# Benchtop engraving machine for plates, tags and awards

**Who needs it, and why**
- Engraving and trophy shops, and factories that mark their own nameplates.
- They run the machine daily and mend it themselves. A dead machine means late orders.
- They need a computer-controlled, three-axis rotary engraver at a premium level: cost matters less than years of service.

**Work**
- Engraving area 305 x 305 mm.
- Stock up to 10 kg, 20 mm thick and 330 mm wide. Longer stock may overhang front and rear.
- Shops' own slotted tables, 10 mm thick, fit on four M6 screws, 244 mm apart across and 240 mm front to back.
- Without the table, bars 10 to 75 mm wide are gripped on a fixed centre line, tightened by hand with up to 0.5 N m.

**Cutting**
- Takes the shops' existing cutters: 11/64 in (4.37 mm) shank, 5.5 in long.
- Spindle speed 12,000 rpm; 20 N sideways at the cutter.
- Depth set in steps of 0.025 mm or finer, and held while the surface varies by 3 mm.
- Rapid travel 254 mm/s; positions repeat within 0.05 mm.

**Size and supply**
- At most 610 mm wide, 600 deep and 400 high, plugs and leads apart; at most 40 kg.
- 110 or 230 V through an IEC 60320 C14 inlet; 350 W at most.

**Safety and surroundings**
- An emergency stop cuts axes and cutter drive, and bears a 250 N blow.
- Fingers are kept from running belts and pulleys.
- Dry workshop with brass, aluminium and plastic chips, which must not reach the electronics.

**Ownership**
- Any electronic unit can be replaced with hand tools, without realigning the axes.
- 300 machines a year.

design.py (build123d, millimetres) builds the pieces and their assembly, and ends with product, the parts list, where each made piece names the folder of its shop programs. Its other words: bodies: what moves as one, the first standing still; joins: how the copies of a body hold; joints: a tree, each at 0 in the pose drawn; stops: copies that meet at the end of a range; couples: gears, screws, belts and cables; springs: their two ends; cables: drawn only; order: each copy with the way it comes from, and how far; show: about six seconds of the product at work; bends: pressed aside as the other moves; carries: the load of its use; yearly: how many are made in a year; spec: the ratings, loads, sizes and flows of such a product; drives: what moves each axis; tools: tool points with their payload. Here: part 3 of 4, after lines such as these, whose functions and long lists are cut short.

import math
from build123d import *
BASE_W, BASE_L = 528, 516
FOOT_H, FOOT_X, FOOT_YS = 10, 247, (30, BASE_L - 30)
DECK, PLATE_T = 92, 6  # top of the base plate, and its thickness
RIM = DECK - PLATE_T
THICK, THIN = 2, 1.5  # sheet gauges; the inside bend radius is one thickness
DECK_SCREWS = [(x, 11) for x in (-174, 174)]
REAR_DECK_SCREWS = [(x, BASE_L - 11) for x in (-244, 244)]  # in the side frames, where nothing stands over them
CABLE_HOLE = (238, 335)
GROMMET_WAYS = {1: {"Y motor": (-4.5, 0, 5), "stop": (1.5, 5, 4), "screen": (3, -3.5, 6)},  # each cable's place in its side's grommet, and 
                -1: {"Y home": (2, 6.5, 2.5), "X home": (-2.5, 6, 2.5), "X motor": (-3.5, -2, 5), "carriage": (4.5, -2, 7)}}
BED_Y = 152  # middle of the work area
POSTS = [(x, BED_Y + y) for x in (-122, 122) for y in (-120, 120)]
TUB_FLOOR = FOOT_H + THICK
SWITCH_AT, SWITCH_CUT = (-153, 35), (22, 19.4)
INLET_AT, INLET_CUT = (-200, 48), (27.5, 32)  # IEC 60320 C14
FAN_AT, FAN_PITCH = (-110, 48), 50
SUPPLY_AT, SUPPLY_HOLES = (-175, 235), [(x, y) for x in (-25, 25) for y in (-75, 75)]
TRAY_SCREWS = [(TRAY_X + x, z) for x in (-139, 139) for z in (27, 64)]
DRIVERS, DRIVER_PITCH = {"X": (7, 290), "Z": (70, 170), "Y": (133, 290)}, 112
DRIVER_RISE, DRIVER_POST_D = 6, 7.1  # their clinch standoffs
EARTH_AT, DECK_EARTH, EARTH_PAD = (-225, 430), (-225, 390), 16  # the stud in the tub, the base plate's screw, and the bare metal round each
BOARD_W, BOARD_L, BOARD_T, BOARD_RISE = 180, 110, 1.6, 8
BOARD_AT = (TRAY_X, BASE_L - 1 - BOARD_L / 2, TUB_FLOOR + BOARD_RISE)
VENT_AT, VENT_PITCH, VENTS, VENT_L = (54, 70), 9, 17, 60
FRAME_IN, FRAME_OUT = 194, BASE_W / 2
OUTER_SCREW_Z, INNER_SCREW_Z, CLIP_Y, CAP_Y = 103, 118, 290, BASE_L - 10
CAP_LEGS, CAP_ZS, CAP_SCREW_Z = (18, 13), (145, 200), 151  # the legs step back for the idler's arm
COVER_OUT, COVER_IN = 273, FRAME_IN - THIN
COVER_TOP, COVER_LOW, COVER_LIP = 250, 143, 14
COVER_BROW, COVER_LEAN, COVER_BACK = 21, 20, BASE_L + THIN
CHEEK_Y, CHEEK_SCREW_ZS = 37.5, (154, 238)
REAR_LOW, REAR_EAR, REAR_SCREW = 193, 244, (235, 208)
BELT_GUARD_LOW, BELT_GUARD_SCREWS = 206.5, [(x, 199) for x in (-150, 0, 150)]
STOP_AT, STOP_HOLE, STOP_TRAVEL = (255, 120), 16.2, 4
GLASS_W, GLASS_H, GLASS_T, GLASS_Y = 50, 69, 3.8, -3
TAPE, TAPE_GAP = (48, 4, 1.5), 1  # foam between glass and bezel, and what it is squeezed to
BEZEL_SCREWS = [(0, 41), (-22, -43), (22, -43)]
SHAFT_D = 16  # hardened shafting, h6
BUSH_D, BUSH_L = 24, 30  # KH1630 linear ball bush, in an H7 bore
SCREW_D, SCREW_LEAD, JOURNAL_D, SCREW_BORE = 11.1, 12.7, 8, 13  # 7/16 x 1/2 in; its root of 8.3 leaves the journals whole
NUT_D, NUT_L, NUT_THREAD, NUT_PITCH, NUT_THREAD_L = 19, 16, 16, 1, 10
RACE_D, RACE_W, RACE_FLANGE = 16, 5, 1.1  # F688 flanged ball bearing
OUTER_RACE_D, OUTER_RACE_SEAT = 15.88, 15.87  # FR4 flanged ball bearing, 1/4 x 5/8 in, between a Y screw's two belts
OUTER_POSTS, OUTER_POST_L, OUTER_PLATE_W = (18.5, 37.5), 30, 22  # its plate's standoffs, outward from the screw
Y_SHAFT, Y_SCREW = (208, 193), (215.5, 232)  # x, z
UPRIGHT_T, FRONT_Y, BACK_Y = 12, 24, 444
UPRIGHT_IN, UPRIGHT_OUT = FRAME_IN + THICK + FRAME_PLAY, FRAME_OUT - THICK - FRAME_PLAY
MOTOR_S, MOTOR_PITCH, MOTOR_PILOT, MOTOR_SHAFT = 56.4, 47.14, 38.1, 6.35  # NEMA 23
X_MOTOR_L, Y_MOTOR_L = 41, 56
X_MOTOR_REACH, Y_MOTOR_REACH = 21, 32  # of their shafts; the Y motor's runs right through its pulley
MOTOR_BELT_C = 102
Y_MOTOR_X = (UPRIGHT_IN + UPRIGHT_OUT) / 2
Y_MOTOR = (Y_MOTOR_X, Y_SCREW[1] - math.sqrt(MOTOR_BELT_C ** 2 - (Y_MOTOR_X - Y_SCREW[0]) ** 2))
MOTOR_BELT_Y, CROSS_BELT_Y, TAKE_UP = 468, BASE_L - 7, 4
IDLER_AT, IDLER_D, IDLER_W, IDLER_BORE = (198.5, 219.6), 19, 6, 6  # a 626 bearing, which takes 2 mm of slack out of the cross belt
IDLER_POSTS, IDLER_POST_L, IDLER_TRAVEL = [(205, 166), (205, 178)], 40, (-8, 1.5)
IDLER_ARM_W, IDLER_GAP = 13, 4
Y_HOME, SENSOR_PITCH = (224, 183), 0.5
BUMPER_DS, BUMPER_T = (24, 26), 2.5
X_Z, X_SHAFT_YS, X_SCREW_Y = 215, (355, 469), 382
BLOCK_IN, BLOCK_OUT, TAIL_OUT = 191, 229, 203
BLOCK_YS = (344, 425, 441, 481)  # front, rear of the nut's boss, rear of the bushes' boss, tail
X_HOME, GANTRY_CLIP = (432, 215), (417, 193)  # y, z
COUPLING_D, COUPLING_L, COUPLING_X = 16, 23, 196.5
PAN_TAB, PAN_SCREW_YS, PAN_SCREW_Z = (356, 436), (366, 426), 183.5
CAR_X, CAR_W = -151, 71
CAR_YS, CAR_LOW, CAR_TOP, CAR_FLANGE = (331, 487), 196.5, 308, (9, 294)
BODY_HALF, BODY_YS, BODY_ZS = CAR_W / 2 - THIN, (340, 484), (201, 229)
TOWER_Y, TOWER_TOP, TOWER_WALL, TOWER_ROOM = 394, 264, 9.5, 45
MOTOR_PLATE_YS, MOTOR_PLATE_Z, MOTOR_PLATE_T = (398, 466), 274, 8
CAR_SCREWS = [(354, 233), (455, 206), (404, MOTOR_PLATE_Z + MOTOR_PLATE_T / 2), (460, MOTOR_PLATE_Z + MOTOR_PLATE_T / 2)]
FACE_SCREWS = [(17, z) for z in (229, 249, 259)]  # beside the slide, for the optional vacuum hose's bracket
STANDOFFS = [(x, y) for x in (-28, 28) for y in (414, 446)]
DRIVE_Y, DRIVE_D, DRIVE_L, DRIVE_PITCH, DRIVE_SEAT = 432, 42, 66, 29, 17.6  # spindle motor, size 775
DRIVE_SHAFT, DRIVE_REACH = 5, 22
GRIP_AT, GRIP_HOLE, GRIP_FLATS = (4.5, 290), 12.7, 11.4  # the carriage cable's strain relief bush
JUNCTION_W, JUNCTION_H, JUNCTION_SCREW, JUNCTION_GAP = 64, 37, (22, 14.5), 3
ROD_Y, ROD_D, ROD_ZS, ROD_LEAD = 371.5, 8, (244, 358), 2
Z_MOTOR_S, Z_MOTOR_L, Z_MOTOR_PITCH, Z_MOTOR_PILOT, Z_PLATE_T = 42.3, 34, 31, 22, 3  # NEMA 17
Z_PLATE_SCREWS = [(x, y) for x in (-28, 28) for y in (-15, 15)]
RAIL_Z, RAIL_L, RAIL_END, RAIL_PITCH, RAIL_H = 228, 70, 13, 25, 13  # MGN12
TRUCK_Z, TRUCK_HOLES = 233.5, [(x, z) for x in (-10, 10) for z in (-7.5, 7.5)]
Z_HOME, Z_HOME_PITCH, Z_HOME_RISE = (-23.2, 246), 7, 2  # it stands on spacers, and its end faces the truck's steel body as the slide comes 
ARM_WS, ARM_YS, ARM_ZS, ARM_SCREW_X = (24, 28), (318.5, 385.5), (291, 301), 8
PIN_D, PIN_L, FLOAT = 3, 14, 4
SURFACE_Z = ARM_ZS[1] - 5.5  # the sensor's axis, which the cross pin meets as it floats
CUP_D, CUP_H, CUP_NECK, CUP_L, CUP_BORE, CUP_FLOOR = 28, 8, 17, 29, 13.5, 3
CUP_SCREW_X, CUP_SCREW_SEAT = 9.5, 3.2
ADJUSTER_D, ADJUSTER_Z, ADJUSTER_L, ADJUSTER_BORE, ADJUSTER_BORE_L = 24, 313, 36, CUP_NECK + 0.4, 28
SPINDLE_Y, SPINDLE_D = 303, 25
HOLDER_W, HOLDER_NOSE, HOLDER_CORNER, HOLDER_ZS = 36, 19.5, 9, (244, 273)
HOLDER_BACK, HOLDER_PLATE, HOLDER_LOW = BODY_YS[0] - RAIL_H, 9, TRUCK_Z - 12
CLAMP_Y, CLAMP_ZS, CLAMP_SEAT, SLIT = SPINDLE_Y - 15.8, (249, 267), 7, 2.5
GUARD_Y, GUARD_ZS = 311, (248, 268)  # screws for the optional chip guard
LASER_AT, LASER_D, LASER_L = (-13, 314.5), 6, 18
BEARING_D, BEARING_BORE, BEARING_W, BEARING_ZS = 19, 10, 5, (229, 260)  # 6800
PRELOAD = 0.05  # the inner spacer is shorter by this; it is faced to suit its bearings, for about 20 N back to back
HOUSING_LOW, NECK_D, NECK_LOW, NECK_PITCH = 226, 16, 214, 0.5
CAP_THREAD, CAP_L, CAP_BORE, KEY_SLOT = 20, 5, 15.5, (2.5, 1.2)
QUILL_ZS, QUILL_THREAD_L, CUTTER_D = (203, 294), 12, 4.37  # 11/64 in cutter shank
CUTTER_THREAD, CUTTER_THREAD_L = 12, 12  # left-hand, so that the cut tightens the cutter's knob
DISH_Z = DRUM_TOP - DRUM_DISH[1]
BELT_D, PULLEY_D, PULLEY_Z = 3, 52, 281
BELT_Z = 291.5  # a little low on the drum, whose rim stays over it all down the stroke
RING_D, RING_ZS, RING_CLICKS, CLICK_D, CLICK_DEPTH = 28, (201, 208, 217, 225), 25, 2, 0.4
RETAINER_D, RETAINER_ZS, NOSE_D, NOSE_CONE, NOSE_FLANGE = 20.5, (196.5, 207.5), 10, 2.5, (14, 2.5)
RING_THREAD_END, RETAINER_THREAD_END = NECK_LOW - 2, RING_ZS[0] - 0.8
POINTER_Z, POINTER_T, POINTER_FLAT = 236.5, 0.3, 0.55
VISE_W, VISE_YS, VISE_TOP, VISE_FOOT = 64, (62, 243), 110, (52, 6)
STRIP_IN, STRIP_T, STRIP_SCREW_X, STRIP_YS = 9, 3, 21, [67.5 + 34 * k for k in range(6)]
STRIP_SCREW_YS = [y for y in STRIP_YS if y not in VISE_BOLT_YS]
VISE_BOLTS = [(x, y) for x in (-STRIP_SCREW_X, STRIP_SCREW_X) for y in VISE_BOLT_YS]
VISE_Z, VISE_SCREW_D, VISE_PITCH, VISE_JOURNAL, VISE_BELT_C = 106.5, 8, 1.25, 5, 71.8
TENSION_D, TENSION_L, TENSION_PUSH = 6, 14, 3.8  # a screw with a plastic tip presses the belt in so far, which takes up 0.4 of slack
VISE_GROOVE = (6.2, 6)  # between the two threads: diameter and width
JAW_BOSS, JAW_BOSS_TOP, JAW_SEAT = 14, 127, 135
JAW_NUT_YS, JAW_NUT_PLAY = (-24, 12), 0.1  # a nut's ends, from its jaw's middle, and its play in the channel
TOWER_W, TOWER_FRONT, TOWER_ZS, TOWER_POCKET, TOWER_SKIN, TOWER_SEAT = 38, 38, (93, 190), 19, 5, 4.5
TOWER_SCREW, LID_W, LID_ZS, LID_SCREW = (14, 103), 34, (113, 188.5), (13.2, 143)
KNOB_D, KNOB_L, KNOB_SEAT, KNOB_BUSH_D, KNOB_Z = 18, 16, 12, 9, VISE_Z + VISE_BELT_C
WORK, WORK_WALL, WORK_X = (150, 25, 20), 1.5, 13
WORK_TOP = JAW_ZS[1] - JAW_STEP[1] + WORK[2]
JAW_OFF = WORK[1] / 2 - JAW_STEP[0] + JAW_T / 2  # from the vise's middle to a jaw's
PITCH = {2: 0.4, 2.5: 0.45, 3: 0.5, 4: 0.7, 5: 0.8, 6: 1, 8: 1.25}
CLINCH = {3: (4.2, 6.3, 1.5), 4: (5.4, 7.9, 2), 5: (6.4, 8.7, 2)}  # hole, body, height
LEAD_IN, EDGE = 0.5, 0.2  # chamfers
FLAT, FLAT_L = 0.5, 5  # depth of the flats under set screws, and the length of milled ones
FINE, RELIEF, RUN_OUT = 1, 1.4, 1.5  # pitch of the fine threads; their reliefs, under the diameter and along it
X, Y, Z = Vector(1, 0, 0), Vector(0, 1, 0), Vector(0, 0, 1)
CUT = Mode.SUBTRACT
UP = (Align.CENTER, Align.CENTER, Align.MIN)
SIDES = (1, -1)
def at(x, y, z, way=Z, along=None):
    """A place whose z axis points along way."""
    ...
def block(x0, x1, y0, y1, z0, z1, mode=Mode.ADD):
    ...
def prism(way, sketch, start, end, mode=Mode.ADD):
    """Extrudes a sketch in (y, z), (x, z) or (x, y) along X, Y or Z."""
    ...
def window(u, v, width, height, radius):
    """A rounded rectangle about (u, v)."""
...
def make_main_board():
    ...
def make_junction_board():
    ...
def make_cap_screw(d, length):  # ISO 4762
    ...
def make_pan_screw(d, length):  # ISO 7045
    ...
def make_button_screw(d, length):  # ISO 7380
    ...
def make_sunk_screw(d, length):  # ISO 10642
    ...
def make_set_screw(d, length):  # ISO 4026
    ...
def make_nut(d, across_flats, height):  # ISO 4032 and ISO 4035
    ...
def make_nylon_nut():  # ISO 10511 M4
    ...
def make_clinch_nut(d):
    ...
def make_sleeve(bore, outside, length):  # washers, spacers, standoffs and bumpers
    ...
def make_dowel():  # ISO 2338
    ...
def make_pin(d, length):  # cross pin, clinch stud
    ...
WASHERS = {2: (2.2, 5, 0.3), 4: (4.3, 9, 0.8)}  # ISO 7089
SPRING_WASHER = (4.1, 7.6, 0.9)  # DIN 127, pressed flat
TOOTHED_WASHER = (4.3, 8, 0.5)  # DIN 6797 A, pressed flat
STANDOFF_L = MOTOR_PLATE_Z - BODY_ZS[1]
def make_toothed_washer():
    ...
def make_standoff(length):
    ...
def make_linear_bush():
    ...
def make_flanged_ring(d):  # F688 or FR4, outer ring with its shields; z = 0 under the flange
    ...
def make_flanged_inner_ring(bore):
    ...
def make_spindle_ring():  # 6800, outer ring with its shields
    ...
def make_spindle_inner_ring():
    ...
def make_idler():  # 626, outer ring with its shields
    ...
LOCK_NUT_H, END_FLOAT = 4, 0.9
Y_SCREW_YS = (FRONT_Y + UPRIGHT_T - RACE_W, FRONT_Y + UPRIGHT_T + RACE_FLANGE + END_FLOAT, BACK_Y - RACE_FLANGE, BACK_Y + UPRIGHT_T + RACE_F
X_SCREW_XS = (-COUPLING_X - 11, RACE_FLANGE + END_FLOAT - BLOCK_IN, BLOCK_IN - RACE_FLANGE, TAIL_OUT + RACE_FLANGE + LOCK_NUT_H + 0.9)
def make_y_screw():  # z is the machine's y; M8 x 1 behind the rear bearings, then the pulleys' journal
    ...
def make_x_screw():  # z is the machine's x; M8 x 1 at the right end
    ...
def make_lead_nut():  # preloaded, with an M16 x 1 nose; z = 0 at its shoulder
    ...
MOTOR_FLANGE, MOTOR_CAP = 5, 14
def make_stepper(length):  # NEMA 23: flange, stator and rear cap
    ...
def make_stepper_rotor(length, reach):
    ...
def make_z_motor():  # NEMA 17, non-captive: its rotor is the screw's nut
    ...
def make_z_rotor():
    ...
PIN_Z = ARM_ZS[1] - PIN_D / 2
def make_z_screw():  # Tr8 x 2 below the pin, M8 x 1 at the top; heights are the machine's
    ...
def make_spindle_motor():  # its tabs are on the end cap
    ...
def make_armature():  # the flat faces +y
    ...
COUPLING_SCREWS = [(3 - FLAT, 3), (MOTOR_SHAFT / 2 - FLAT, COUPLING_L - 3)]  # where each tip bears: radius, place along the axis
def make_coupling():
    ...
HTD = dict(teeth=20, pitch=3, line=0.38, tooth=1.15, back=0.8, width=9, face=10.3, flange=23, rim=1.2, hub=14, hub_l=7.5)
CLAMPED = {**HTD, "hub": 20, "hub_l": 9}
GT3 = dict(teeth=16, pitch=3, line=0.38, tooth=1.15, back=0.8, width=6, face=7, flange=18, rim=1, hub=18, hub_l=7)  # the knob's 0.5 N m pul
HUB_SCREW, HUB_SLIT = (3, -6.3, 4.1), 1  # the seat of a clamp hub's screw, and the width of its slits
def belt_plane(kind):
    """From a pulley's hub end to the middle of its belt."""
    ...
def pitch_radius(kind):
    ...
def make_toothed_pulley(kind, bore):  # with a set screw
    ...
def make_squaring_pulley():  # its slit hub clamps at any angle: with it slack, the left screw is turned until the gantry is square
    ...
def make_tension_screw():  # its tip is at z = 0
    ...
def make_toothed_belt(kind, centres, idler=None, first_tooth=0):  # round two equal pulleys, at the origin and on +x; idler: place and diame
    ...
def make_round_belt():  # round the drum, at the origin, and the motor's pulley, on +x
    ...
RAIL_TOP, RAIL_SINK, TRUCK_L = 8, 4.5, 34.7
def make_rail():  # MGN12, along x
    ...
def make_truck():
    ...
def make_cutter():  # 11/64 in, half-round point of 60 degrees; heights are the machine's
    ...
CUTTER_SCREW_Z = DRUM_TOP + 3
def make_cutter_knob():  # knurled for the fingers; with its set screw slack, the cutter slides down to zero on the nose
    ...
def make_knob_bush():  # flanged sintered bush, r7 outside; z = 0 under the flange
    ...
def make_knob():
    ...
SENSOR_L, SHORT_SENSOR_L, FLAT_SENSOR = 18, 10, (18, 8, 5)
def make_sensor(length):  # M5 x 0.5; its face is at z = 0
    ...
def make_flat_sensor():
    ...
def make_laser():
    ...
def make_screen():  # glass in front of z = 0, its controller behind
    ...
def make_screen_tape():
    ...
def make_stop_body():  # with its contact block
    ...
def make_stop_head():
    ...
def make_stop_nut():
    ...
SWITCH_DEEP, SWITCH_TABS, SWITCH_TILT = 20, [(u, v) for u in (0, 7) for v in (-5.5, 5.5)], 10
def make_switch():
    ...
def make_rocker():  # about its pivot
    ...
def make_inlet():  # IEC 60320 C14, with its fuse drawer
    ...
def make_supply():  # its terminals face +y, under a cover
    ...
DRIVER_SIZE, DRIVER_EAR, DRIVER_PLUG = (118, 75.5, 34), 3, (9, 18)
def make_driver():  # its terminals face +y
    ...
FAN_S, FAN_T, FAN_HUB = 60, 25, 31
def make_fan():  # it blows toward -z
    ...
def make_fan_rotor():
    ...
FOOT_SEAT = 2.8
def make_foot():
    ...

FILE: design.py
def make_grommet(side):  # slit, and closed by a skin, which is pierced for each cable and keeps chips out of the tub; the panel lies under z = 0
    hole, bore, t = 25, 19, THICK
    with BuildPart() as grommet:
        turned((bore, t), (hole + 2 * t, t, LEAD_IN), (hole + 2 * t, 0), (hole, 0), (hole, -t), (hole + 2 * t, -t), (hole + 2 * t, -2 * t, LEAD_IN), (bore, -2 * t), (bore, -1.5), (0, -1.5), (0, -0.5), (bore, -0.5))
        for x, y, d in GROMMET_WAYS[side].values():
            drill([at(x, y, 0)], d, t)
    return grommet.part


FILTER_W, FILTER_L, FILTER_RIM, FILTER_T = 170, 80, 8, 1.3


def make_dust_filter():  # fine mesh on a magnetic frame, which clings to the steel at z = 0
    with BuildPart() as mat:
        prism(Z, window(0, 0, FILTER_W, FILTER_L, 3), -FILTER_T, 0)
        prism(Z, window(0, 0, FILTER_W - 2 * FILTER_RIM, FILTER_L - 2 * FILTER_RIM, 1), 0.3 - FILTER_T, 0, CUT)
    return mat.part


def make_cable_grip():  # strain relief bush; z = 0 on the outside of the panel
    with BuildPart() as bush:
        turned((7.2, -9.9), (GRIP_HOLE - 1.8, -9.9), (GRIP_HOLE + 1, -2.5), (GRIP_HOLE - 0.2, -2.5), (GRIP_HOLE - 0.2, 0), (15.7, 0), (15.7, 6.6, 0.8), (7.2, 6.6))
        for s in SIDES:
            block(-10, 10, s * (GRIP_FLATS / 2 - 0.1), s * 10, -10, 0, CUT)
            block(-10, 10, s * (GRIP_FLATS / 2 + 1.2), s * 10, 0, 10, CUT)
    return bush.part


def make_cable_clip(d, reach):  # nylon P-clip about its screw; the cable runs along y
    with BuildPart() as clip:
        block(-reach, 5, -5, 5, 0, 2 * CLIP_T)
        with Locations(at(-reach, 0, d / 2 + CLIP_T, Y)):
            Cylinder(d / 2 + CLIP_T, 10)
            Cylinder(d / 2, 10, mode=CUT)
        drill([at(0, 0, 2 * CLIP_T)], 4.4, 2 * CLIP_T)
    return clip.part


LUG_T, LUG_L = 0.75, 17


def make_earth_lug():  # crimped ring terminal
    with BuildPart() as lug:
        Cylinder(4, LUG_T, align=UP)
        block(0, 8, -1.4, 1.4, 0, LUG_T)
        with Locations(at(7, 0, 2.2, X)):
            Cylinder(2.15, LUG_L - 7, align=UP)
        drill([at(0, 0, LUG_T)], 4.3, LUG_T)
    return lug.part


# ================================================================ Places
CAR = Pos(CAR_X, 0, 0)
QUILL = CAR * Pos(0, SPINDLE_Y, 0)
ROD = CAR * Pos(0, ROD_Y, 0)
DRIVE = CAR * Pos(0, DRIVE_Y, MOTOR_PLATE_Z)
TURN = Rot(0, 0, 180)
RAIL = CAR * at(0, BODY_YS[0], RAIL_Z, -Y, Z)
JUNCTION = CAR * at(0, MOTOR_PLATE_YS[1] + JUNCTION_GAP, MOTOR_PLATE_Z + MOTOR_PLATE_T / 2 - JUNCTION_SCREW[1], Y, -X)
JUNCTION_POSTS = [JUNCTION * Pos(s * JUNCTION_SCREW[0], JUNCTION_SCREW[1]) for s in SIDES]
SWITCH = at(SWITCH_AT[0], 0, SWITCH_AT[1], -Y, Z)
INLET = at(INLET_AT[0], BASE_L, INLET_AT[1], Y, -X)
FAN = at(FAN_AT[0], BASE_L - THICK, FAN_AT[1], -Y, X)
STOP = Pos(*STOP_AT, COVER_TOP)
EARTH_STUD, EARTH_NUT_H = Pos(*EARTH_AT, TUB_FLOOR), 3.2
EARTH_LUGS = [EARTH_STUD * Pos(0, 0, TOOTHED_WASHER[2] + k * LUG_T + (SPRING_WASHER[2] + EARTH_NUT_H if k else 0)) * Rot(0, 0, turn) for k, turn in enumerate((60, -60, 0))]  # inlet, supply, base plate
EARTH_LUGS.append(at(*DECK_EARTH, RIM, -Z, X))
X_MOTOR = at(-BLOCK_OUT, X_SCREW_Y, X_Z, X, Z)
Y_DRIVE = at(Y_MOTOR[0], BACK_Y, Y_MOTOR[1], Y, X)
COUPLING = at(-COUPLING_X, X_SCREW_Y, X_Z, -X, Z)
NUT_X = CAR_X - BODY_HALF + NUT_L + 0.5
UP_BELT = Vector(Y_SCREW[0] - Y_MOTOR[0], 0, Y_SCREW[1] - Y_MOTOR[1]).normalized()
CROSS_TOOTH = -UP_BELT.X * pitch_radius(HTD)  # the right screw's flat leans with the motor's belt, and the cross belt times the left screw
LEFT_LEAN = (CROSS_TOOTH - 2 * Y_SCREW[0]) % HTD["pitch"] / pitch_radius(HTD)
Y_FLATS = {1: UP_BELT, -1: Vector(-math.sin(LEFT_LEAN), 0, math.cos(LEFT_LEAN))}
Y_PULLEYS = [at(Y_SCREW[0], MOTOR_BELT_Y + belt_plane(HTD), Y_SCREW[1], -Y, UP_BELT), at(Y_SCREW[0], CROSS_BELT_Y - belt_plane(HTD), Y_SCREW[1], Y, UP_BELT),
             at(Y_MOTOR[0], MOTOR_BELT_Y - belt_plane(HTD), Y_MOTOR[1], Y, -UP_BELT)]
SQUARING = at(-Y_SCREW[0], CROSS_BELT_Y - belt_plane(CLAMPED), Y_SCREW[1], Y, Y_FLATS[-1])

BEARING_PLATES = [at(s * Y_SCREW[0], BACK_Y + UPRIGHT_T + OUTER_POST_L, Y_SCREW[1], Y, X * s) for s in SIDES]
IDLER_ARM_Y = BACK_Y + UPRIGHT_T + IDLER_POST_L
IDLER = at(IDLER_AT[0], IDLER_ARM_Y + PLATE_T + IDLER_GAP, IDLER_AT[1], Y)
SLOT_WASHERS = [at(x, BACK_Y + UPRIGHT_T, z, Y) for x, z in motor_holes(*Y_MOTOR)] + [at(x, IDLER_ARM_Y + PLATE_T, z, Y) for x, z in IDLER_POSTS]
VISE_PULLEYS = [at(0, VISE_SCREW_YS[1], z, -Y, -Z) for z in (KNOB_Z, VISE_Z)]
TENSION_X = TENSION_PUSH - pitch_radius(GT3) - GT3["back"]  # of the tension screw's tip
KNOB = at(0, KNOB_Y, KNOB_Z, -Y, -Z)
JAWS = [Pos(0, BED_Y - JAW_OFF, 0), Pos(0, BED_Y + JAW_OFF, 0) * TURN]
Y_RACES = [at(s * Y_SCREW[0], y, Y_SCREW[1], way) for s in SIDES for y, way in ((FRONT_Y + UPRIGHT_T, Y), (BACK_Y, -Y), (BACK_Y + UPRIGHT_T, Y))]
X_RACES = [at(x, X_SCREW_Y, X_Z, way) for x, way in ((TAIL_OUT, X), (BLOCK_IN, -X), (-BLOCK_IN, X))]
SENSORS = [at(-BLOCK_IN + 1, *X_HOME, -X), at(-Y_HOME[0], BACK_Y - 1, Y_HOME[1], Y), at(CAR_X, ROD_Y + PIN_L / 2 + 0.5, SURFACE_Z, Y)]
SENSOR_NUTS = [at(-TAIL_OUT, *X_HOME, -X), at(-Y_HOME[0], BACK_Y + UPRIGHT_T, Y_HOME[1], Y), at(CAR_X, ARM_YS[1], SURFACE_Z, Y)]
CLIPS = [at(s * (FRAME_OUT - THICK), CLIP_Y, OUTER_SCREW_Z, -X * s, -Z) for s in SIDES] + [at(-BLOCK_OUT, *GANTRY_CLIP, -X, Z)]
FEET = [(s * FOOT_X, y) for s in SIDES for y in FOOT_YS]
UPRIGHT_MIDDLE = FRONT_Y + UPRIGHT_T / 2
POINTER_Y = POINTER_FLAT - SPINDLE_D / 2


def radial(place, radius, z):
    """A set screw's place, with its top at this radius on the x axis of what it holds."""
    return place * at(radius, 0, z, X)


if __name__ == "__main__":
    clinch_nut, nut_4, lock_nut, sensor_nut = make_clinch_nut(4), make_nylon_nut(), make_nut(JOURNAL_D, 13, LOCK_NUT_H), make_nut(5, 8, 2.7)
    pan_8, washer_4 = make_pan_screw(4, 8), make_sleeve(*WASHERS[4])
    cap_3x8, cap_4x12, cap_6x16 = make_cap_screw(3, 8), make_cap_screw(4, 12), make_cap_screw(6, 16)
    grub_4, grub_5, shaft_grub = make_set_screw(3, 4), make_set_screw(3, 5), make_set_screw(5, 10)
    bush, outer_ring, inner_ring, lead_nut = make_linear_bush(), make_flanged_ring(RACE_D), make_flanged_inner_ring(JOURNAL_D), make_lead_nut()
    x_bumper, y_bumper = [make_sleeve(SHAFT_D - 0.4, d, BUMPER_T) for d in BUMPER_DS]
    front_upright, rear_upright, vise_nut, clip = make_front_upright(), make_rear_upright(), make_vise_nut(), make_cable_clip(CABLE_D, CLIP_REACH)
    assembly = Compound(children=[
        Pos() * make_tub(),  # Tub-1
        *[at(x, y, RIM - THICK, -Z) * clinch_nut for x, y in DECK_SCREWS + REAR_DECK_SCREWS],  # Ledge nut
        *[at(x, y, TUB_FLOOR) * clinch_nut for x, y in FEET],  # Foot nut
        *[at(x, BASE_L - THICK, z, -Y) * clinch_nut for x, z in TRAY_SCREWS],  # Tray nut
        Pos(*VENT_AT, FOOT_H) * make_dust_filter(),  # Dust filter-1
        at(*EARTH_AT, FOOT_H) * make_pin(4, 16),  # Earth stud-1
        *[place * make_earth_lug() for place in EARTH_LUGS],  # Earth lug
        EARTH_STUD * make_toothed_washer(),  # Toothed washer-1
        EARTH_LUGS[0] * Pos(0, 0, LUG_T + SPRING_WASHER[2]) * make_nut(4, 7, EARTH_NUT_H),  # Earth nut-1
        EARTH_LUGS[2] * Pos(0, 0, LUG_T) * nut_4,  # Earth lock nut-1
        *[EARTH_LUGS[k] * Pos(0, 0, LUG_T) * make_sleeve(*SPRING_WASHER) for k in (3, 0)],  # Earth washer
        EARTH_LUGS[3] * Pos(0, 0, LUG_T + SPRING_WASHER[2]) * make_pan_screw(4, 6),  # Earth screw-1
        *[at(x, y, FOOT_H) * make_foot() for x, y in FEET],  # Foot
        *[at(x, y, FOOT_H - FOOT_SEAT, -Z) * make_pan_screw(4, 10) for x, y in FEET],  # Foot screw
        SWITCH * make_switch(),  # Mains switch-1
        SWITCH * Pos(0, 0, 1) * Rot(0, -SWITCH_TILT, 0) * make_rocker(),  # Rocker-1
        INLET * make_inlet(),  # Mains inlet-1
        FAN * make_fan(),  # Fan-1
        FAN * make_fan_rotor(),  # Fan rotor-1
        *[at(x, BASE_L, z, Y) * make_pan_screw(4, 35) for x, z in FAN_HOLES],  # Fan screw
        *[at(x, BASE_L - THICK - FAN_T, z, -Y) * nut_4 for x, z in FAN_HOLES],  # Fan nut
        Pos(*SUPPLY_AT, TUB_FLOOR) * make_supply(),  # Power supply-1
        *[at(SUPPLY_AT[0] + x, SUPPLY_AT[1] + y, FOOT_H, -Z) * make_pan_screw(4, 5) for x, y in SUPPLY_HOLES],  # Supply screw
        Pos() * make_tray(),  # Tray-1
        *[at(x, BASE_L + THIN, z, Y) * pan_8 for x, z in TRAY_SCREWS],  # Tray screw
        *[at(x, y, TUB_FLOOR) * make_sleeve(4, DRIVER_POST_D, DRIVER_RISE) for x, y in DRIVER_HOLES],  # Driver standoff
        *[at(x, y, TUB_FLOOR) * make_sleeve(3, CLINCH[3][0], BOARD_RISE) for x, y in BOARD_POSTS],  # Board standoff
        *[Pos(x, y, TUB_FLOOR + DRIVER_RISE) * make_driver() for x, y in DRIVERS.values()],  # Stepper driver
        *[at(x, y, TUB_FLOOR + DRIVER_RISE + DRIVER_EAR) * pan_8 for x, y in DRIVER_HOLES],  # Driver screw
        Pos(*BOARD_AT) * make_main_board(),  # Main board-1
        *[at(x, y, BOARD_AT[2] + BOARD_T) * make_pan_screw(3, 6) for x, y in BOARD_POSTS],  # Board screw
        Pos() * make_base_plate(),  # Base plate-1
        *[at(x, y, DECK) * make_sunk_screw(4, 12) for x, y in DECK_SCREWS],  # Deck screw
        *[at(x, y, DECK + THICK) * make_cap_screw(4, 14) for x, y in REAR_DECK_SCREWS],  # Rear deck screw
        *[Pos(x, y, RIM) * make_dowel() for x, y in DOWELS],  # Dowel
        *[at(x, y, RIM, -Z) * clinch_nut for x, y in VISE_BOLTS],  # Plate nut
        *[Pos(x, y, DECK) * make_post() for x, y in POSTS],  # Post
        *[at(x, y, RIM, -Z) * cap_6x16 for x, y in POSTS],  # Post screw
        Pos() * make_right_frame(),  # Right frame-1
        Pos() * make_left_frame(),  # Left frame-1
        Pos(*CABLE_HOLE, DECK + THICK) * make_grommet(1),  # Frame grommet-1
        Pos(-CABLE_HOLE[0], CABLE_HOLE[1], DECK + THICK) * make_grommet(-1),  # Loop grommet-1
        CLIPS[0] * clip,  # Frame clip-1
        *[place * make_cable_clip(LOOP_D, LOOP_REACH) for place in CLIPS[1:]],  # Loop clip
        *[at(s * FRAME_OUT, CLIP_Y, OUTER_SCREW_Z, X * s) * make_pan_screw(4, 12) for s in SIDES],  # Frame clip screw
        *[place * Pos(0, 0, 2 * CLIP_T) * nut_4 for place in CLIPS[:2]],  # Frame clip nut
        *[Pos(s * Y_MOTOR_X, BASE_L, 0) * make_frame_cap() for s in SIDES],  # Frame cap
        *[at(s * x, y, z, way) * clinch_nut for s in SIDES for x, y, z, way in ((UPRIGHT_OUT - THIN, CAP_Y, OUTER_SCREW_Z, -X * s), (UPRIGHT_IN + THIN, CAP_Y, OUTER_SCREW_Z, X * s), (Y_MOTOR_X, BASE_L - THIN, CAP_SCREW_Z, -Y))],  # Cap nut
        *[at(s * FRAME_OUT, y, OUTER_SCREW_Z, X * s) * pan_8 for s in SIDES for y in (UPRIGHT_MIDDLE, CAP_Y)],  # Outer frame screw
        *[at(s * FRAME_IN, y, z, -X * s) * pan_8 for s in SIDES for y, z in ((UPRIGHT_MIDDLE, INNER_SCREW_Z), (CAP_Y, OUTER_SCREW_Z))],  # Inner frame screw
        Pos() * make_right_cover(),  # Right cover-1
        Pos() * make_left_cover(),  # Left cover-1
        Pos() * make_rear_cover(),  # Rear cover-1
        Pos() * make_belt_guard(),  # Belt guard-1
        *[at(x, COVER_BACK - THIN, z, -Y) * make_clinch_nut(3) for x, z in BELT_GUARD_SCREWS],  # Belt guard nut
        *[at(x, COVER_BACK + THIN, z, Y) * make_pan_screw(3, 6) for x, z in BELT_GUARD_SCREWS],  # Belt guard screw
        *[at(s * REAR_SCREW[0], BASE_L, REAR_SCREW[1], -Y) * clinch_nut for s in SIDES],  # Cover nut
        *[at(s * COVER_IN, UPRIGHT_MIDDLE, z, -X * s) * pan_8 for s in SIDES for z in CHEEK_SCREW_ZS],  # Cheek screw
        *[at(s * x, y, z, Y) * pan_8 for x, y, z in ((Y_MOTOR_X, COVER_BACK, CAP_SCREW_Z), (REAR_SCREW[0], COVER_BACK + THIN, REAR_SCREW[1])) for s in SIDES],  # Rear screw
        SCREEN * make_screen(),  # Touchscreen-1
        *[SCREEN * Pos(0, GLASS_Y + s * (GLASS_H - TAPE[1]) / 2, GLASS_T + TAPE_GAP - TAPE[2]) * make_screen_tape() for s in SIDES],  # Screen tape
        SCREEN * make_bezel(),  # Bezel-1
        *[SCREEN * at(u, v, -THIN, -Z) * make_pan_screw(3, 5) for u, v in BEZEL_SCREWS],  # Bezel screw
        STOP * make_stop_body(),  # Stop button-1
        STOP * make_stop_head(),  # Stop head-1
        STOP * at(0, 0, -THIN, -Z) * make_stop_nut(),  # Stop nut-1
        Pos(0, FRONT_Y, 0) * front_upright,  # Front upright-1
        Pos(0, FRONT_Y + UPRIGHT_T, 0) * TURN * front_upright,  # Front upright-2
        Pos(0, BACK_Y, 0) * rear_upright,  # Rear upright-1
        Pos(0, BACK_Y + UPRIGHT_T, 0) * TURN * rear_upright,  # Rear upright-2
        *[at(s * x, y, RIM, -Z) * cap_6x16 for s in SIDES for x, y in UPRIGHT_SCREWS],  # Upright screw
        *[at(s * Y_SHAFT[0], FRONT_Y, Y_SHAFT[1], Y) * make_y_shaft() for s in SIDES],  # Y shaft
        *[at(s * (Y_SHAFT[0] + SHAFT_D / 2 + 10), y + UPRIGHT_T / 2, Y_SHAFT[1], X * s) * shaft_grub for s in SIDES for y in (FRONT_Y, BACK_Y)],  # Y shaft screw
        *[at(s * Y_SHAFT[0], y, Y_SHAFT[1], Y) * y_bumper for y in (FRONT_Y + UPRIGHT_T, BACK_Y - BUMPER_T) for s in SIDES],  # Y bumper
        *[place * outer_ring for place in Y_RACES],  # Y bearing
        *[place * inner_ring for place in Y_RACES],  # Y bearing inner
        *[at(s * Y_SCREW[0], 0, Y_SCREW[1], Y, Y_FLATS[s]) * make_y_screw() for s in SIDES],  # Y lead screw
        *[at(s * Y_SCREW[0], BLOCK_YS[1], Y_SCREW[1], Y) * lead_nut for s in SIDES],  # Y lead nut
        *[at(s * Y_SCREW[0], BACK_Y + UPRIGHT_T + RACE_FLANGE, Y_SCREW[1], Y) * lock_nut for s in SIDES],  # Y lock nut
        *[place * Pos(0, 0, RACE_FLANGE - RACE_W) * Rot(180, 0, 0) * make_screw_spacer() for place in (Y_RACES[2], Y_RACES[5], X_RACES[0])],  # Screw spacer
        Y_DRIVE * make_stepper(Y_MOTOR_L),  # Y motor-1
        Y_PULLEYS[2] * Pos(0, 0, BACK_Y + belt_plane(HTD) - MOTOR_BELT_Y) * make_stepper_rotor(Y_MOTOR_L, Y_MOTOR_REACH),  # Y rotor-1
        *[place * washer_4 for place in SLOT_WASHERS],  # Slot washer
        *[place * Pos(0, 0, WASHERS[4][2]) * make_cap_screw(4, 25) for place in SLOT_WASHERS[:4]],  # Y motor screw
        *[at(x, BACK_Y - MOTOR_FLANGE, z, -Y) * nut_4 for x, z in motor_holes(*Y_MOTOR)],  # Y motor nut
        *[place * make_toothed_pulley(HTD, MOTOR_SHAFT) for place in Y_PULLEYS],  # Y pulley
        *[radial(place, MOTOR_SHAFT / 2 - FLAT + 4, HTD["hub_l"] / 2) * grub_4 for place in Y_PULLEYS],  # Y pulley screw
        SQUARING * make_squaring_pulley(),  # Squaring pulley-1
        SQUARING * at(*HUB_SCREW, X) * make_cap_screw(3, 10),  # Squaring screw-1
        *[place * Pos(x, 0, -OUTER_POST_L) * make_standoff(OUTER_POST_L) for place in BEARING_PLATES for x in OUTER_POSTS],  # Bearing standoff
        *[place * make_bearing_plate() for place in BEARING_PLATES],  # Bearing plate
        *[place * Pos(x, 0, PLATE_T) * cap_4x12 for place in BEARING_PLATES for x in OUTER_POSTS],  # Bearing plate screw
        *[place * Pos(0, 0, PLATE_T) * make_flanged_ring(OUTER_RACE_D) for place in BEARING_PLATES],  # Outer bearing
        *[place * Pos(0, 0, PLATE_T) * make_flanged_inner_ring(MOTOR_SHAFT) for place in BEARING_PLATES],  # Outer bearing inner
        at(Y_MOTOR[0], MOTOR_BELT_Y, Y_MOTOR[1], Y, UP_BELT) * make_toothed_belt(HTD, MOTOR_BELT_C),  # Y motor belt-1
        at(Y_SCREW[0], CROSS_BELT_Y, Y_SCREW[1], Y, -X) * make_toothed_belt(HTD, 2 * Y_SCREW[0], (Y_SCREW[0] - IDLER_AT[0], IDLER_AT[1] - Y_SCREW[1], IDLER_D), CROSS_TOOTH),  # Cross belt-1
        *[at(x, BACK_Y + UPRIGHT_T, z, Y) * make_standoff(IDLER_POST_L) for x, z in IDLER_POSTS],  # Idler standoff
        Pos(0, IDLER_ARM_Y, 0) * make_idler_arm(),  # Idler arm-1
        *[place * Pos(0, 0, WASHERS[4][2]) * cap_4x12 for place in SLOT_WASHERS[4:]],  # Idler arm screw
        IDLER * Pos(0, 0, -IDLER_GAP) * make_sleeve(6.2, 10, IDLER_GAP),  # Idler spacer-1
        IDLER * make_idler(),  # Idler-1
        IDLER * make_sleeve(IDLER_BORE, 10.2, IDLER_W),  # Idler inner-1
        IDLER * Pos(0, 0, IDLER_W) * make_button_screw(6, 16),  # Idler screw-1
        *[place * make_sensor(SENSOR_L) for place in SENSORS[:2]],  # Home switch
        SENSORS[2] * make_sensor(SHORT_SENSOR_L),  # Surface sensor-1
        *[place * sensor_nut for place in SENSOR_NUTS],  # Switch nut
        Pos() * make_right_block(),  # Right block-1
        Pos() * make_left_block(),  # Left block-1
        at(-Y_HOME[0], BLOCK_YS[2], Y_HOME[1], Y) * make_sunk_screw(3, 6),  # Y home target-1
        *[at(s * Y_SHAFT[0], y, Y_SHAFT[1], Y) * bush for s in SIDES for y in (BLOCK_YS[0], BLOCK_YS[2] - BUSH_L)],  # Y bush
        *[at(-X_SHAFT_L / 2, y, X_Z, X) * make_x_shaft() for y in X_SHAFT_YS],  # X shaft
        *[at(s * SHAFT_SCREW_X, y, X_Z + SHAFT_D / 2 + 10) * shaft_grub for s in SIDES for y in X_SHAFT_YS],  # X shaft screw
        *[at(s * BLOCK_IN, y, X_Z, -X * s) * x_bumper for s in SIDES for y in X_SHAFT_YS],  # X bumper
        Pos() * make_gantry_pan(),  # Gantry pan-1
        *[at(s * (BLOCK_IN - THIN), y, PAN_SCREW_Z, -X * s) * pan_8 for s in SIDES for y in PAN_SCREW_YS],  # Pan screw
        *[place * Pos(0, 0, 2 * CLIP_T) * nut_4 for place in PAN_CLIPS],  # Pan nut
        *[place * clip for place in PAN_CLIPS],  # Gantry clip
        CLIPS[2] * Pos(0, 0, 2 * CLIP_T) * pan_8,  # Gantry clip screw-1
        *[place * Pos(0, 0, -THIN) * make_pin(4, 10) for place in PAN_CLIPS],  # Pan clip screw
        *[place * outer_ring for place in X_RACES],  # X bearing
        *[place * inner_ring for place in X_RACES],  # X bearing inner
        at(0, X_SCREW_Y, X_Z, X, Z) * make_x_screw(),  # X lead screw-1
        at(NUT_X, X_SCREW_Y, X_Z, -X) * lead_nut,  # X lead nut-1
        at(TAIL_OUT + RACE_FLANGE, X_SCREW_Y, X_Z, X) * lock_nut,  # X lock nut-1
        COUPLING * make_coupling(),  # Coupling-1
        *[radial(COUPLING, radius + 5, z) * grub_5 for radius, z in COUPLING_SCREWS],  # Coupling screw
        X_MOTOR * make_stepper(X_MOTOR_L),  # X motor-1
        X_MOTOR * make_stepper_rotor(X_MOTOR_L, X_MOTOR_REACH),  # X rotor-1
        *[at(-BLOCK_OUT - MOTOR_FLANGE, y, z, -X) * washer_4 for y, z in motor_holes(X_SCREW_Y, X_Z)],  # X motor washer
        *[at(-BLOCK_OUT - MOTOR_FLANGE - WASHERS[4][2], y, z, -X) * cap_4x12 for y, z in motor_holes(X_SCREW_Y, X_Z)],  # X motor screw
        CAR * make_carriage_body(),  # Carriage body-1
        *[CAR * at(s * BODY_HALF, y, X_Z, -X * s) * bush for s in SIDES for y in X_SHAFT_YS],  # X bush
        RAIL * make_rail(),  # Z rail-1
        RAIL * Pos(TRUCK_Z - RAIL_Z, 0, 0) * make_truck(),  # Z truck-1
        *[RAIL * at(z - RAIL_Z, 0, RAIL_TOP - RAIL_SINK) * cap_3x8 for z in RAIL_SCREW_ZS],  # Rail screw
        *[CAR * at(x, BODY_YS[0], z, -Y) * make_sleeve(2.2, 5, Z_HOME_RISE) for x, z in Z_HOME_HOLES],  # Z home spacer
        CAR * at(Z_HOME[0], BODY_YS[0] - Z_HOME_RISE, Z_HOME[1], -Y, X) * make_flat_sensor(),  # Z home switch-1
        *[CAR * at(x, BODY_YS[0] - Z_HOME_RISE - FLAT_SENSOR[2], z, -Y) * make_sunk_screw(2, 10) for x, z in Z_HOME_HOLES],  # Z home screw
        *[CAR * at(x, BODY_YS[0], z, -Y) * make_button_screw(3, 4) for x, z in FACE_SCREWS],  # Face screw
        ROD * Pos(0, 0, TOWER_TOP) * make_z_motor(),  # Z motor-1
        ROD * Pos(0, 0, TOWER_TOP) * make_z_rotor(),  # Z rotor-1
        ROD * make_z_screw(),  # Z screw-1
        ROD * at(0, -PIN_L / 2, PIN_Z, Y) * make_pin(PIN_D, PIN_L),  # Cross pin-1
        ROD * Pos(0, 0, TOWER_TOP) * make_z_motor_plate(),  # Z motor plate-1
        *[ROD * at(x, y, TOWER_TOP + Z_PLATE_T) * make_sunk_screw(3, 6) for x, y in Z_MOTOR_HOLES],  # Z motor screw
        *[ROD * at(x, y, TOWER_TOP + Z_PLATE_T) * cap_3x8 for x, y in Z_PLATE_SCREWS],  # Z plate screw
        *[CAR * Pos(x, y, BODY_ZS[1]) * make_standoff(STANDOFF_L) for x, y in STANDOFFS],  # Standoff
        CAR * Pos(0, 0, MOTOR_PLATE_Z) * make_motor_plate(),  # Motor plate-1
        *[CAR * at(x, y, MOTOR_PLATE_Z + MOTOR_PLATE_T) * make_cap_screw(4, 14) for x, y in STANDOFFS],  # Motor plate screw
        DRIVE * make_spindle_motor(),  # Spindle motor-1
        DRIVE * make_armature(),  # Armature-1
        *[DRIVE * at(s * DRIVE_PITCH / 2, 0, MOTOR_PLATE_T) * cap_4x12 for s in SIDES],  # Spindle motor screw
        CAR * Pos(0, DRIVE_Y, PULLEY_Z) * make_motor_pulley(),  # Motor pulley-1
        CAR * at(0, DRIVE_Y + DRIVE_SHAFT / 2 - FLAT + 5, PULLEY_Z + PULLEY_SCREW_Z, Y) * grub_5,  # Motor pulley screw-1
        CAR * make_pulley_guard(),  # Pulley guard-1
        *[CAR * place * make_button_screw(3, 6) for place in PULLEY_GUARD_SCREWS],  # Pulley guard screw
        QUILL * at(0, 0, BELT_Z, Z, Y) * make_round_belt(),  # Spindle belt-1
        JUNCTION * make_junction_board(),  # Junction board-1
        *[place * Pos(0, 0, -JUNCTION_GAP) * make_sleeve(3.2, 6, JUNCTION_GAP) for place in JUNCTION_POSTS],  # Junction spacer
        *[place * Pos(0, 0, BOARD_T) * make_pan_screw(3, 10) for place in JUNCTION_POSTS],  # Junction screw
        CAR * make_carriage_housing(),  # Carriage housing-1
        CAR * make_housing_side(),  # Housing side-1
        *[CAR * at(s * CAR_W / 2, y, z, X * s) * make_button_screw(4, 8) for s in SIDES for y, z in CAR_SCREWS],  # Housing screw
        CAR * at(GRIP_AT[0], CAR_YS[1], GRIP_AT[1], Y, X) * make_cable_grip(),  # Cable grip-1
        CAR * make_spindle_block(),  # Spindle block-1
        *[CAR * at(x, HOLDER_BACK - HOLDER_PLATE, TRUCK_Z + z, -Y) * make_button_screw(3, 12) for x, z in TRUCK_HOLES],  # Truck screw
        *[CAR * at(CLAMP_SEAT, CLAMP_Y, z, X) * make_cap_screw(3, 16) for z in CLAMP_ZS],  # Clamp screw
        *[CAR * at(HOLDER_W / 2, GUARD_Y, z, X) * make_button_screw(3, 4) for z in GUARD_ZS],  # Guard screw
        CAR * Pos(*LASER_AT, HOLDER_ZS[0]) * make_laser(),  # Laser-1
        CAR * at(LASER_AT[0] - LASER_D / 2 - 2, LASER_AT[1], HOLDER_ZS[0] + LASER_L / 2, -X) * make_set_screw(2, 2),  # Laser screw-1
        CAR * Pos(0, 0, ARM_ZS[0]) * make_z_arm(),  # Z arm-1
        *[CAR * at(s * ARM_SCREW_X, HOLDER_SCREW_Y, ARM_ZS[1]) * make_cap_screw(4, 20) for s in SIDES],  # Arm screw
        ROD * Pos(0, 0, ARM_ZS[1]) * make_spring_cup(),  # Spring cup-1
        *[ROD * at(s * CUP_SCREW_X, 0, ARM_ZS[0] + CUP_SCREW_SEAT, -Z) * make_cap_screw(3, 10) for s in SIDES],  # Cup screw

        ROD * Pos(0, 0, ARM_ZS[1] + CUP_FLOOR) * make_pressure_spring(),  # Pressure spring-1
        ROD * Pos(0, 0, ADJUSTER_Z) * make_adjuster(),  # Adjuster-1
        QUILL * make_spindle_housing(),  # Spindle housing-1
        *[QUILL * Pos(0, 0, z) * make_spindle_ring() for z in BEARING_ZS],  # Spindle bearing
        *[QUILL * Pos(0, 0, z - k * PRELOAD) * make_spindle_inner_ring() for k, z in enumerate(BEARING_ZS)],  # Spindle bearing inner
        QUILL * Pos(0, 0, BEARING_ZS[0] + BEARING_W) * make_inner_spacer(),  # Inner spacer-1
        QUILL * Pos(0, 0, BEARING_ZS[0] + BEARING_W) * make_outer_spacer(),  # Outer spacer-1
        QUILL * make_bearing_cap(),  # Bearing cap-1
        QUILL * make_spindle_shaft(),  # Spindle shaft-1
        QUILL * make_spindle_pulley(),  # Spindle pulley-1
        QUILL * make_cutter(),  # Cutter-1
        QUILL * make_cutter_knob(),  # Cutter knob-1
        radial(QUILL, CUTTER_D / 2 + 5, CUTTER_SCREW_Z) * grub_5,  # Cutter screw-1
        QUILL * make_depth_ring(),  # Depth ring-1
        QUILL * make_nose(),  # Nose-1
        QUILL * make_retainer(),  # Retainer-1
        QUILL * at(0, POINTER_Y, POINTER_Z, -Y, X) * make_pointer(),  # Pointer-1
        QUILL * at(0, POINTER_Y - POINTER_T, POINTER_Z, -Y) * make_sleeve(*WASHERS[2]),  # Pointer washer-1
        QUILL * at(0, POINTER_Y - POINTER_T - WASHERS[2][2], POINTER_Z, -Y) * make_pan_screw(2, 3),  # Pointer screw-1
        Pos() * make_vise_base(),  # Vise base-1
        *[at(x, y, STRIP_TOP) * make_sunk_screw(4, 30) for x, y in VISE_BOLTS],  # Vise bolt
        *[Pos(0, sum(VISE_YS) / 2, VISE_TOP) * turn * Pos(STRIP_X, 0, 0) * make_vise_strip() for turn in (Pos(), TURN)],  # Vise strip
        *[at(s * STRIP_SCREW_X, y, STRIP_TOP) * make_sunk_screw(3, 8) for s in SIDES for y in STRIP_SCREW_YS],  # Strip screw
        at(0, 0, VISE_Z, Y, -Z) * make_vise_screw(),  # Vise screw-1
        JAWS[0] * vise_nut,  # Left-hand nut-1
        JAWS[1] * vise_nut,  # Right-hand nut-1
        *[place * make_vise_jaw() for place in JAWS],  # Vise jaw
        *[place * at(0, 0, JAW_SEAT) * make_cap_screw(5, 16) for place in JAWS],  # Jaw screw
        Pos() * make_vise_upright(),  # Vise upright-1
        *[at(s * TOWER_SCREW[0], TOWER_FRONT + TOWER_SEAT, TOWER_SCREW[1], -Y) * make_cap_screw(3, 25) for s in SIDES],  # Vise upright screw
        Pos(0, VISE_YS[0], 0) * make_vise_lid(),  # Vise lid-1
        *[at(s * LID_SCREW[0], VISE_YS[0], LID_SCREW[1], Y) * make_button_screw(3, 6) for s in SIDES],  # Lid screw
        at(0, TOWER_FRONT, KNOB_Z, -Y) * make_knob_bush(),  # Knob bush-1
        at(0, KNOB_Y - KNOB_SEAT, KNOB_Z, Y, -Z) * make_knob_shaft(),  # Knob shaft-1
        KNOB * make_knob(),  # Knob-1
        radial(KNOB, VISE_JOURNAL / 2 - FLAT + 5, KNOB_SEAT / 2) * grub_5,  # Knob screw-1
        *[place * make_toothed_pulley(GT3, VISE_JOURNAL) for place in VISE_PULLEYS],  # Vise pulley
        *[radial(place, VISE_JOURNAL / 2 - FLAT + 5, GT3["hub_l"] / 2) * grub_5 for place in VISE_PULLEYS],  # Vise pulley screw
        at(0, VISE_BELT_Y, VISE_Z, Y, Z) * make_toothed_belt(GT3, VISE_BELT_C, (TENSION_Z - VISE_Z, TENSION_X - TENSION_D / 2, TENSION_D)),  # Vise belt-1
        at(TENSION_X, VISE_BELT_Y, TENSION_Z, -X) * make_tension_screw(),  # Tension screw-1
        Pos(WORK_X, BED_Y, WORK_TOP - WORK[2] / 2) * make_workpiece(),  # Workpiece-1
    ])


# ================================================================ Product
def each(name, *numbers):
    """Copies 1 to n of a piece, or those from a first to a last."""
    first, last = (1, *numbers)[-2:]
    return [f"{name}-{k}" for k in range(first, last + 1)]


def one(*names):
    return [name if name[-1].isdigit() or name[0] == "@" else name + "-1" for name in names]


def made(folder, material, finish, *threads, **more):
    return {"folder": folder, "material": material, "finish": finish, **({"threads": list(threads)} if threads else {}), **more}


def bought(name, material, finish, grams, *threads, **more):
    return {"bought": name, "material": material, "finish": finish, "grams": grams, **({"threads": list(threads)} if threads else {}), **more}


def thread(male, d, pitch, start, end):
    """Between two points, or between two heights on the piece's axis."""
    start, end = [list(p) if isinstance(p, tuple) else [0, 0, p] for p in (start, end)]
    return {"male": male, "d": d, "pitch": pitch, "from": start, "to": end}


def hub_thread(bore, hub, z):
    return thread(False, 3, PITCH[3], (bore / 2, 0, z), (hub / 2, 0, z))


ALLOY, SHEET, STAINLESS, SHAFTING, BEARING_STEEL = "aluminium 6061-T6", "steel DC01", "stainless steel 303", "hardened shaft steel", "bearing steel"
SHEET_ALLOY, BRONZE, SPRING_STRIP, SPRING_STEEL = "aluminium 5052-H32", "phosphor bronze", "stainless spring steel 301", "stainless steel 304"
BLACK, ANODISED, GREY, BRIGHT = "#1b1b1e paint", "#1d1d21 anodised", "#d9dad6 paint", "stainless steel"
X_SET, Y_SET = (f"lead screw 11.1 x 12.7 (7/16 x 1/2 in), PTFE coated, {length:.0f} long, with preloaded nut" for length in (X_SCREW_XS[-1] - X_SCREW_XS[0], Y_SCREW_YS[-1] - Y_SCREW_YS[0]))
X_STEPPER, Y_STEPPER = "NEMA 23 stepper motor 56 x 41, D shaft 6.35, 0.55 N m, 2 A", "NEMA 23 stepper motor 56 x 56, D shaft 6.35, 32 long, 1.2 N m, 2.8 A"
Z_STEPPER, DC_MOTOR = "non-captive lead screw stepper motor 17 x 34, Tr8 x 2, 1.3 A, 120 N", "brushed DC motor 775, 48 V, 107 W, 7000 rpm"
FR4_BEARING = "flanged ball bearing FR4-ZZ, 6.35 x 15.88 x 5"
F688, MGN12, AXIAL_FAN = "flanged ball bearing F688-ZZ, 8 x 16 x 5", "profile rail and carriage miniature 12, standard, 70 long, 2.84 kN", "axial fan with brushless motor, 60 x 25, 12 V 2 W"
ROCKER, E_STOP = "snap-in mains rocker switch, 2-pole, 250 V 6 A", "emergency stop button 16 mm, 29 mm head, twist release, 2 NC"
NUT_NOSE = thread(True, NUT_THREAD, NUT_PITCH, 0, -NUT_THREAD_L)
JAW_THREAD = thread(False, VISE_SCREW_D, VISE_PITCH, *[(0, y, VISE_Z) for y in JAW_NUT_YS])
BUSH = bought("linear ball bush KH1630-PP, 16 x 24 x 30, sealed", BEARING_STEEL, "steel", 28)
CLIP = bought("nylon P-clip 7 mm, 10 wide, M4, black", "pa6", "black plastic", 0.7, flexible=True)

# Standard parts, by what they hold. Set screws, lock nuts and the screws in gantry and carriage go in with medium threadlocker; rail and vise screw are greased.
STANDARD = {
    "CLINCH M4": ["Ledge nut", "Foot nut", "Tray nut", "Plate nut", "Cap nut", "Cover nut"], "CLINCH M3": ["Belt guard nut"],
    "STANDOFF M3x8": ["Board standoff"], "STANDOFF M4x6": ["Driver standoff"], "STUD M4x10": ["Pan clip screw"], "STUD M4x16": ["Earth stud"], "ISO2338 3x14": ["Cross pin"], "ISO2338 6x14": ["Dowel"],
    "ISO4032 M4": ["Earth nut"], "ISO10511 M4": ["Earth lock nut", "Fan nut", "Frame clip nut", "Pan nut", "Y motor nut"], "ISO4035 M8x1": ["X lock nut", "Y lock nut"], "ISO4035 M5x0.5": ["Switch nut"],
    "ISO7089 M2": ["Pointer washer"], "ISO7089 M4": ["X motor washer", "Slot washer"],
    "ISO7045 M2x3": ["Pointer screw"], "ISO7045 M3x5": ["Bezel screw"], "ISO7045 M3x6": ["Board screw", "Belt guard screw"], "ISO7045 M3x10": ["Junction screw"], "ISO7045 M4x5": ["Supply screw"], "ISO7045 M4x6": ["Earth screw"],
    "ISO7045 M4x8": ["Driver screw", "Tray screw", "Outer frame screw", "Inner frame screw", "Cheek screw", "Rear screw", "Pan screw", "Gantry clip screw"],
    "ISO7045 M4x10": ["Foot screw"], "ISO7045 M4x12": ["Frame clip screw"], "ISO7045 M4x35": ["Fan screw"],
    "ISO7380 M3x4": ["Guard screw", "Face screw"], "ISO7380 M3x6": ["Lid screw", "Pulley guard screw"], "ISO7380 M3x12": ["Truck screw"], "ISO7380 M4x8": ["Housing screw"], "ISO7380 M6x16": ["Idler screw"],
    "ISO10642 M2x10": ["Z home screw"], "ISO10642 M3x6": ["Z motor screw", "Y home target"], "ISO10642 M3x8": ["Strip screw"], "ISO10642 M4x12": ["Deck screw"], "ISO10642 M4x30": ["Vise bolt"],
    "ISO4762 M3x8": ["Rail screw", "Z plate screw"], "ISO4762 M3x10": ["Cup screw", "Squaring screw"], "ISO4762 M3x16": ["Clamp screw"], "ISO4762 M3x25": ["Vise upright screw"],
    "ISO4762 M4x12": ["X motor screw", "Spindle motor screw", "Bearing plate screw", "Idler arm screw"], "ISO4762 M4x14": ["Motor plate screw", "Rear deck screw"], "ISO4762 M4x20": ["Arm screw"], "ISO4762 M4x25": ["Y motor screw"],
    "ISO4762 M5x16": ["Jaw screw"], "ISO4762 M6x16": ["Post screw", "Upright screw"],
    "ISO4026 M2x2": ["Laser screw"], "ISO4026 M3x4": ["Y pulley screw"], "ISO4026 M3x5": ["Coupling screw", "Motor pulley screw", "Knob screw", "Vise pulley screw", "Cutter screw"],
    "ISO4026 M5x10": ["X shaft screw", "Y shaft screw"], "BEARING 6800": ["Spindle bearing", "Spindle bearing inner"], "BEARING 626": ["Idler", "Idler inner"],
}
POLISHED = ("Deck screw", "Housing screw", "Guard screw", "Face screw", "Clamp screw", "Strip screw", "Vise bolt", "Vise upright screw")

PIECES = {
    "Tub": made("tub", SHEET, BLACK),
    "Tray": made("tray", SHEET, BLACK),
    "Base plate": made("base_plate", ALLOY, "#2c2c32 anodised"),
    "Post": made("post", ALLOY, ANODISED),
    "Right frame": made("right_frame", SHEET, BLACK),
    "Left frame": made("left_frame", SHEET, BLACK),
    "Frame cap": made("frame_cap", SHEET, BLACK),
    "Right cover": made("right_cover", SHEET, GREY),
    "Left cover": made("left_cover", SHEET, GREY),
    "Rear cover": made("rear_cover", SHEET, GREY),
    "Belt guard": made("belt_guard", SHEET, BLACK),
    "Bezel": made("bezel", ALLOY, GREY),
    "Front upright": made("front_upright", ALLOY, ANODISED),
    "Rear upright": made("rear_upright", ALLOY, ANODISED),
    "Bearing plate": made("bearing_plate", ALLOY, ANODISED),
    "Idler arm": made("idler_arm", ALLOY, ANODISED),
    "Y shaft": made("y_shaft", SHAFTING, "ground steel"),
    "X shaft": made("x_shaft", SHAFTING, "ground steel"),
    "Right block": made("right_block", ALLOY, ANODISED),
    "Left block": made("left_block", ALLOY, ANODISED),
    "Gantry pan": made("gantry_pan", SHEET, "#2c2c32 paint"),
    "Carriage body": made("carriage_body", ALLOY, ANODISED),
    "Carriage housing": made("carriage_housing", SHEET, "#2c2c32 paint"),
    "Housing side": made("housing_side", SHEET, "#2c2c32 paint"),
    "Z motor plate": made("z_motor_plate", SHEET_ALLOY, ANODISED),
    "Motor plate": made("motor_plate", ALLOY, ANODISED),
    "Pulley guard": made("pulley_guard", SHEET_ALLOY, ANODISED),
    "Motor pulley": made("motor_pulley", ALLOY, "aluminium"),
    "Spindle block": made("spindle_block", ALLOY, ANODISED),
    "Z arm": made("z_arm", ALLOY, ANODISED),
    "Spring cup": made("spring_cup", STAINLESS, BRIGHT),
    "Adjuster": made("adjuster", STAINLESS, BRIGHT),
    "Pressure spring": made("pressure_spring", SPRING_STEEL, BRIGHT),
    "Spindle housing": made("spindle_housing", STAINLESS, BRIGHT, thread(False, CAP_THREAD, FINE, HOLDER_ZS[1], HOLDER_ZS[1] - CAP_L), thread(True, NECK_D, NECK_PITCH, NECK_LOW, HOUSING_LOW - 2)),
    "Bearing cap": made("bearing_cap", STAINLESS, BRIGHT, thread(True, CAP_THREAD, FINE, HOLDER_ZS[1], HOLDER_ZS[1] - CAP_L)),
    "Inner spacer": made("inner_spacer", STAINLESS, BRIGHT),
    "Outer spacer": made("outer_spacer", STAINLESS, BRIGHT),
    "Screw spacer": made("screw_spacer", STAINLESS, BRIGHT),
    "Spindle shaft": made("spindle_shaft", STAINLESS, BRIGHT, thread(True, BEARING_BORE, FINE, QUILL_ZS[1], QUILL_ZS[1] - QUILL_THREAD_L)),
    "Spindle pulley": made("spindle_pulley", STAINLESS, BRIGHT, thread(False, BEARING_BORE, FINE, *DRUM_THREAD_ZS[:2]), thread(False, CUTTER_THREAD, FINE, DISH_Z, DRUM_THREAD_ZS[2])),  # the knob's is left-hand
    "Depth ring": made("depth_ring", STAINLESS, BRIGHT, thread(False, NECK_D, NECK_PITCH, RING_ZS[3], RING_THREAD_END), thread(True, NECK_D, FINE, RING_ZS[0], RING_ZS[1] - 2)),
    "Retainer": made("retainer", STAINLESS, BRIGHT, thread(False, NECK_D, FINE, RETAINER_ZS[1], RING_ZS[0])),
    "Nose": made("nose", STAINLESS, BRIGHT),
    "Pointer": made("pointer", SPRING_STRIP, BRIGHT, flexible=True),
    "Vise base": made("vise_base", ALLOY, ANODISED),
    "Vise strip": made("vise_strip", SHEET_ALLOY, ANODISED),
    "Vise jaw": made("vise_jaw", ALLOY, ANODISED),
    "Right-hand nut": made("right_hand_nut", BRONZE, "bronze", JAW_THREAD),
    "Left-hand nut": made("left_hand_nut", BRONZE, "bronze", JAW_THREAD),  # left-hand, as is the screw's front half
    "Vise screw": made("vise_screw", STAINLESS, BRIGHT, thread(True, VISE_SCREW_D, VISE_PITCH, VISE_SCREW_YS[1], BED_Y - VISE_GROOVE[1] / 2), thread(True, VISE_SCREW_D, VISE_PITCH, BED_Y + VISE_GROOVE[1] / 2, VISE_SCREW_YS[2])),
    "Vise upright": made("vise_upright", ALLOY, ANODISED),
    "Vise lid": made("vise_lid", SHEET_ALLOY, ANODISED),
    "Knob shaft": made("knob_shaft", STAINLESS, BRIGHT),
    "Workpiece": bought("anodised aluminium tube 150 x 25 x 20, wall 1.5", "aluminium", ANODISED, 51, prop=True),
    "Main board": made("main_board", "FR4", "green"),
    "Junction board": made("junction_board", "FR4", "green"),
    **{name: {"bought": size, **({"finish": BRIGHT} if name in POLISHED else {})} for size, names in STANDARD.items() for name in names},
    "X lead screw": bought(X_SET, "stainless steel 303", "blackened steel", 245, thread(True, JOURNAL_D, FINE, X_SCREW_XS[-1], TAIL_OUT + RACE_FLANGE - 1)),
    "X lead nut": bought(X_SET, "acetal", "black plastic", 6, NUT_NOSE),
    "Y lead screw": bought(Y_SET, "stainless steel 303", "blackened steel", 275, thread(True, JOURNAL_D, FINE, Y_SCREW_YS[3], BACK_Y + UPRIGHT_T + RACE_FLANGE - 1)),
    "Y lead nut": bought(Y_SET, "acetal", "black plastic", 6, NUT_NOSE),
    "X motor": bought(X_STEPPER, "laminated steel", "black paint", 320), "X rotor": bought(X_STEPPER, "steel", "ground steel", 130),
    "Y motor": bought(Y_STEPPER, "laminated steel", "black paint", 490), "Y rotor": bought(Y_STEPPER, "steel", "ground steel", 210),
    "Z motor": bought(Z_STEPPER, "laminated steel", "black paint", 170, *[thread(False, 3, PITCH[3], (x, y, 0), (x, y, -4.5)) for x, y in Z_MOTOR_HOLES]),
    "Z rotor": bought(Z_STEPPER, "steel", "brass", 50),
    "Z screw": bought(Z_STEPPER, "steel", "blackened steel", 44, thread(True, ROD_D, FINE, ROD_ZS[1], ROD_ZS[1] - 25)),
    "Spindle motor": bought(DC_MOTOR, "steel", "zinc steel", 220, *[thread(False, 4, PITCH[4], (s * DRIVE_PITCH / 2, 0, 0), (s * DRIVE_PITCH / 2, 0, -5)) for s in SIDES]),
    "Armature": bought(DC_MOTOR, "steel", "ground steel", 140),
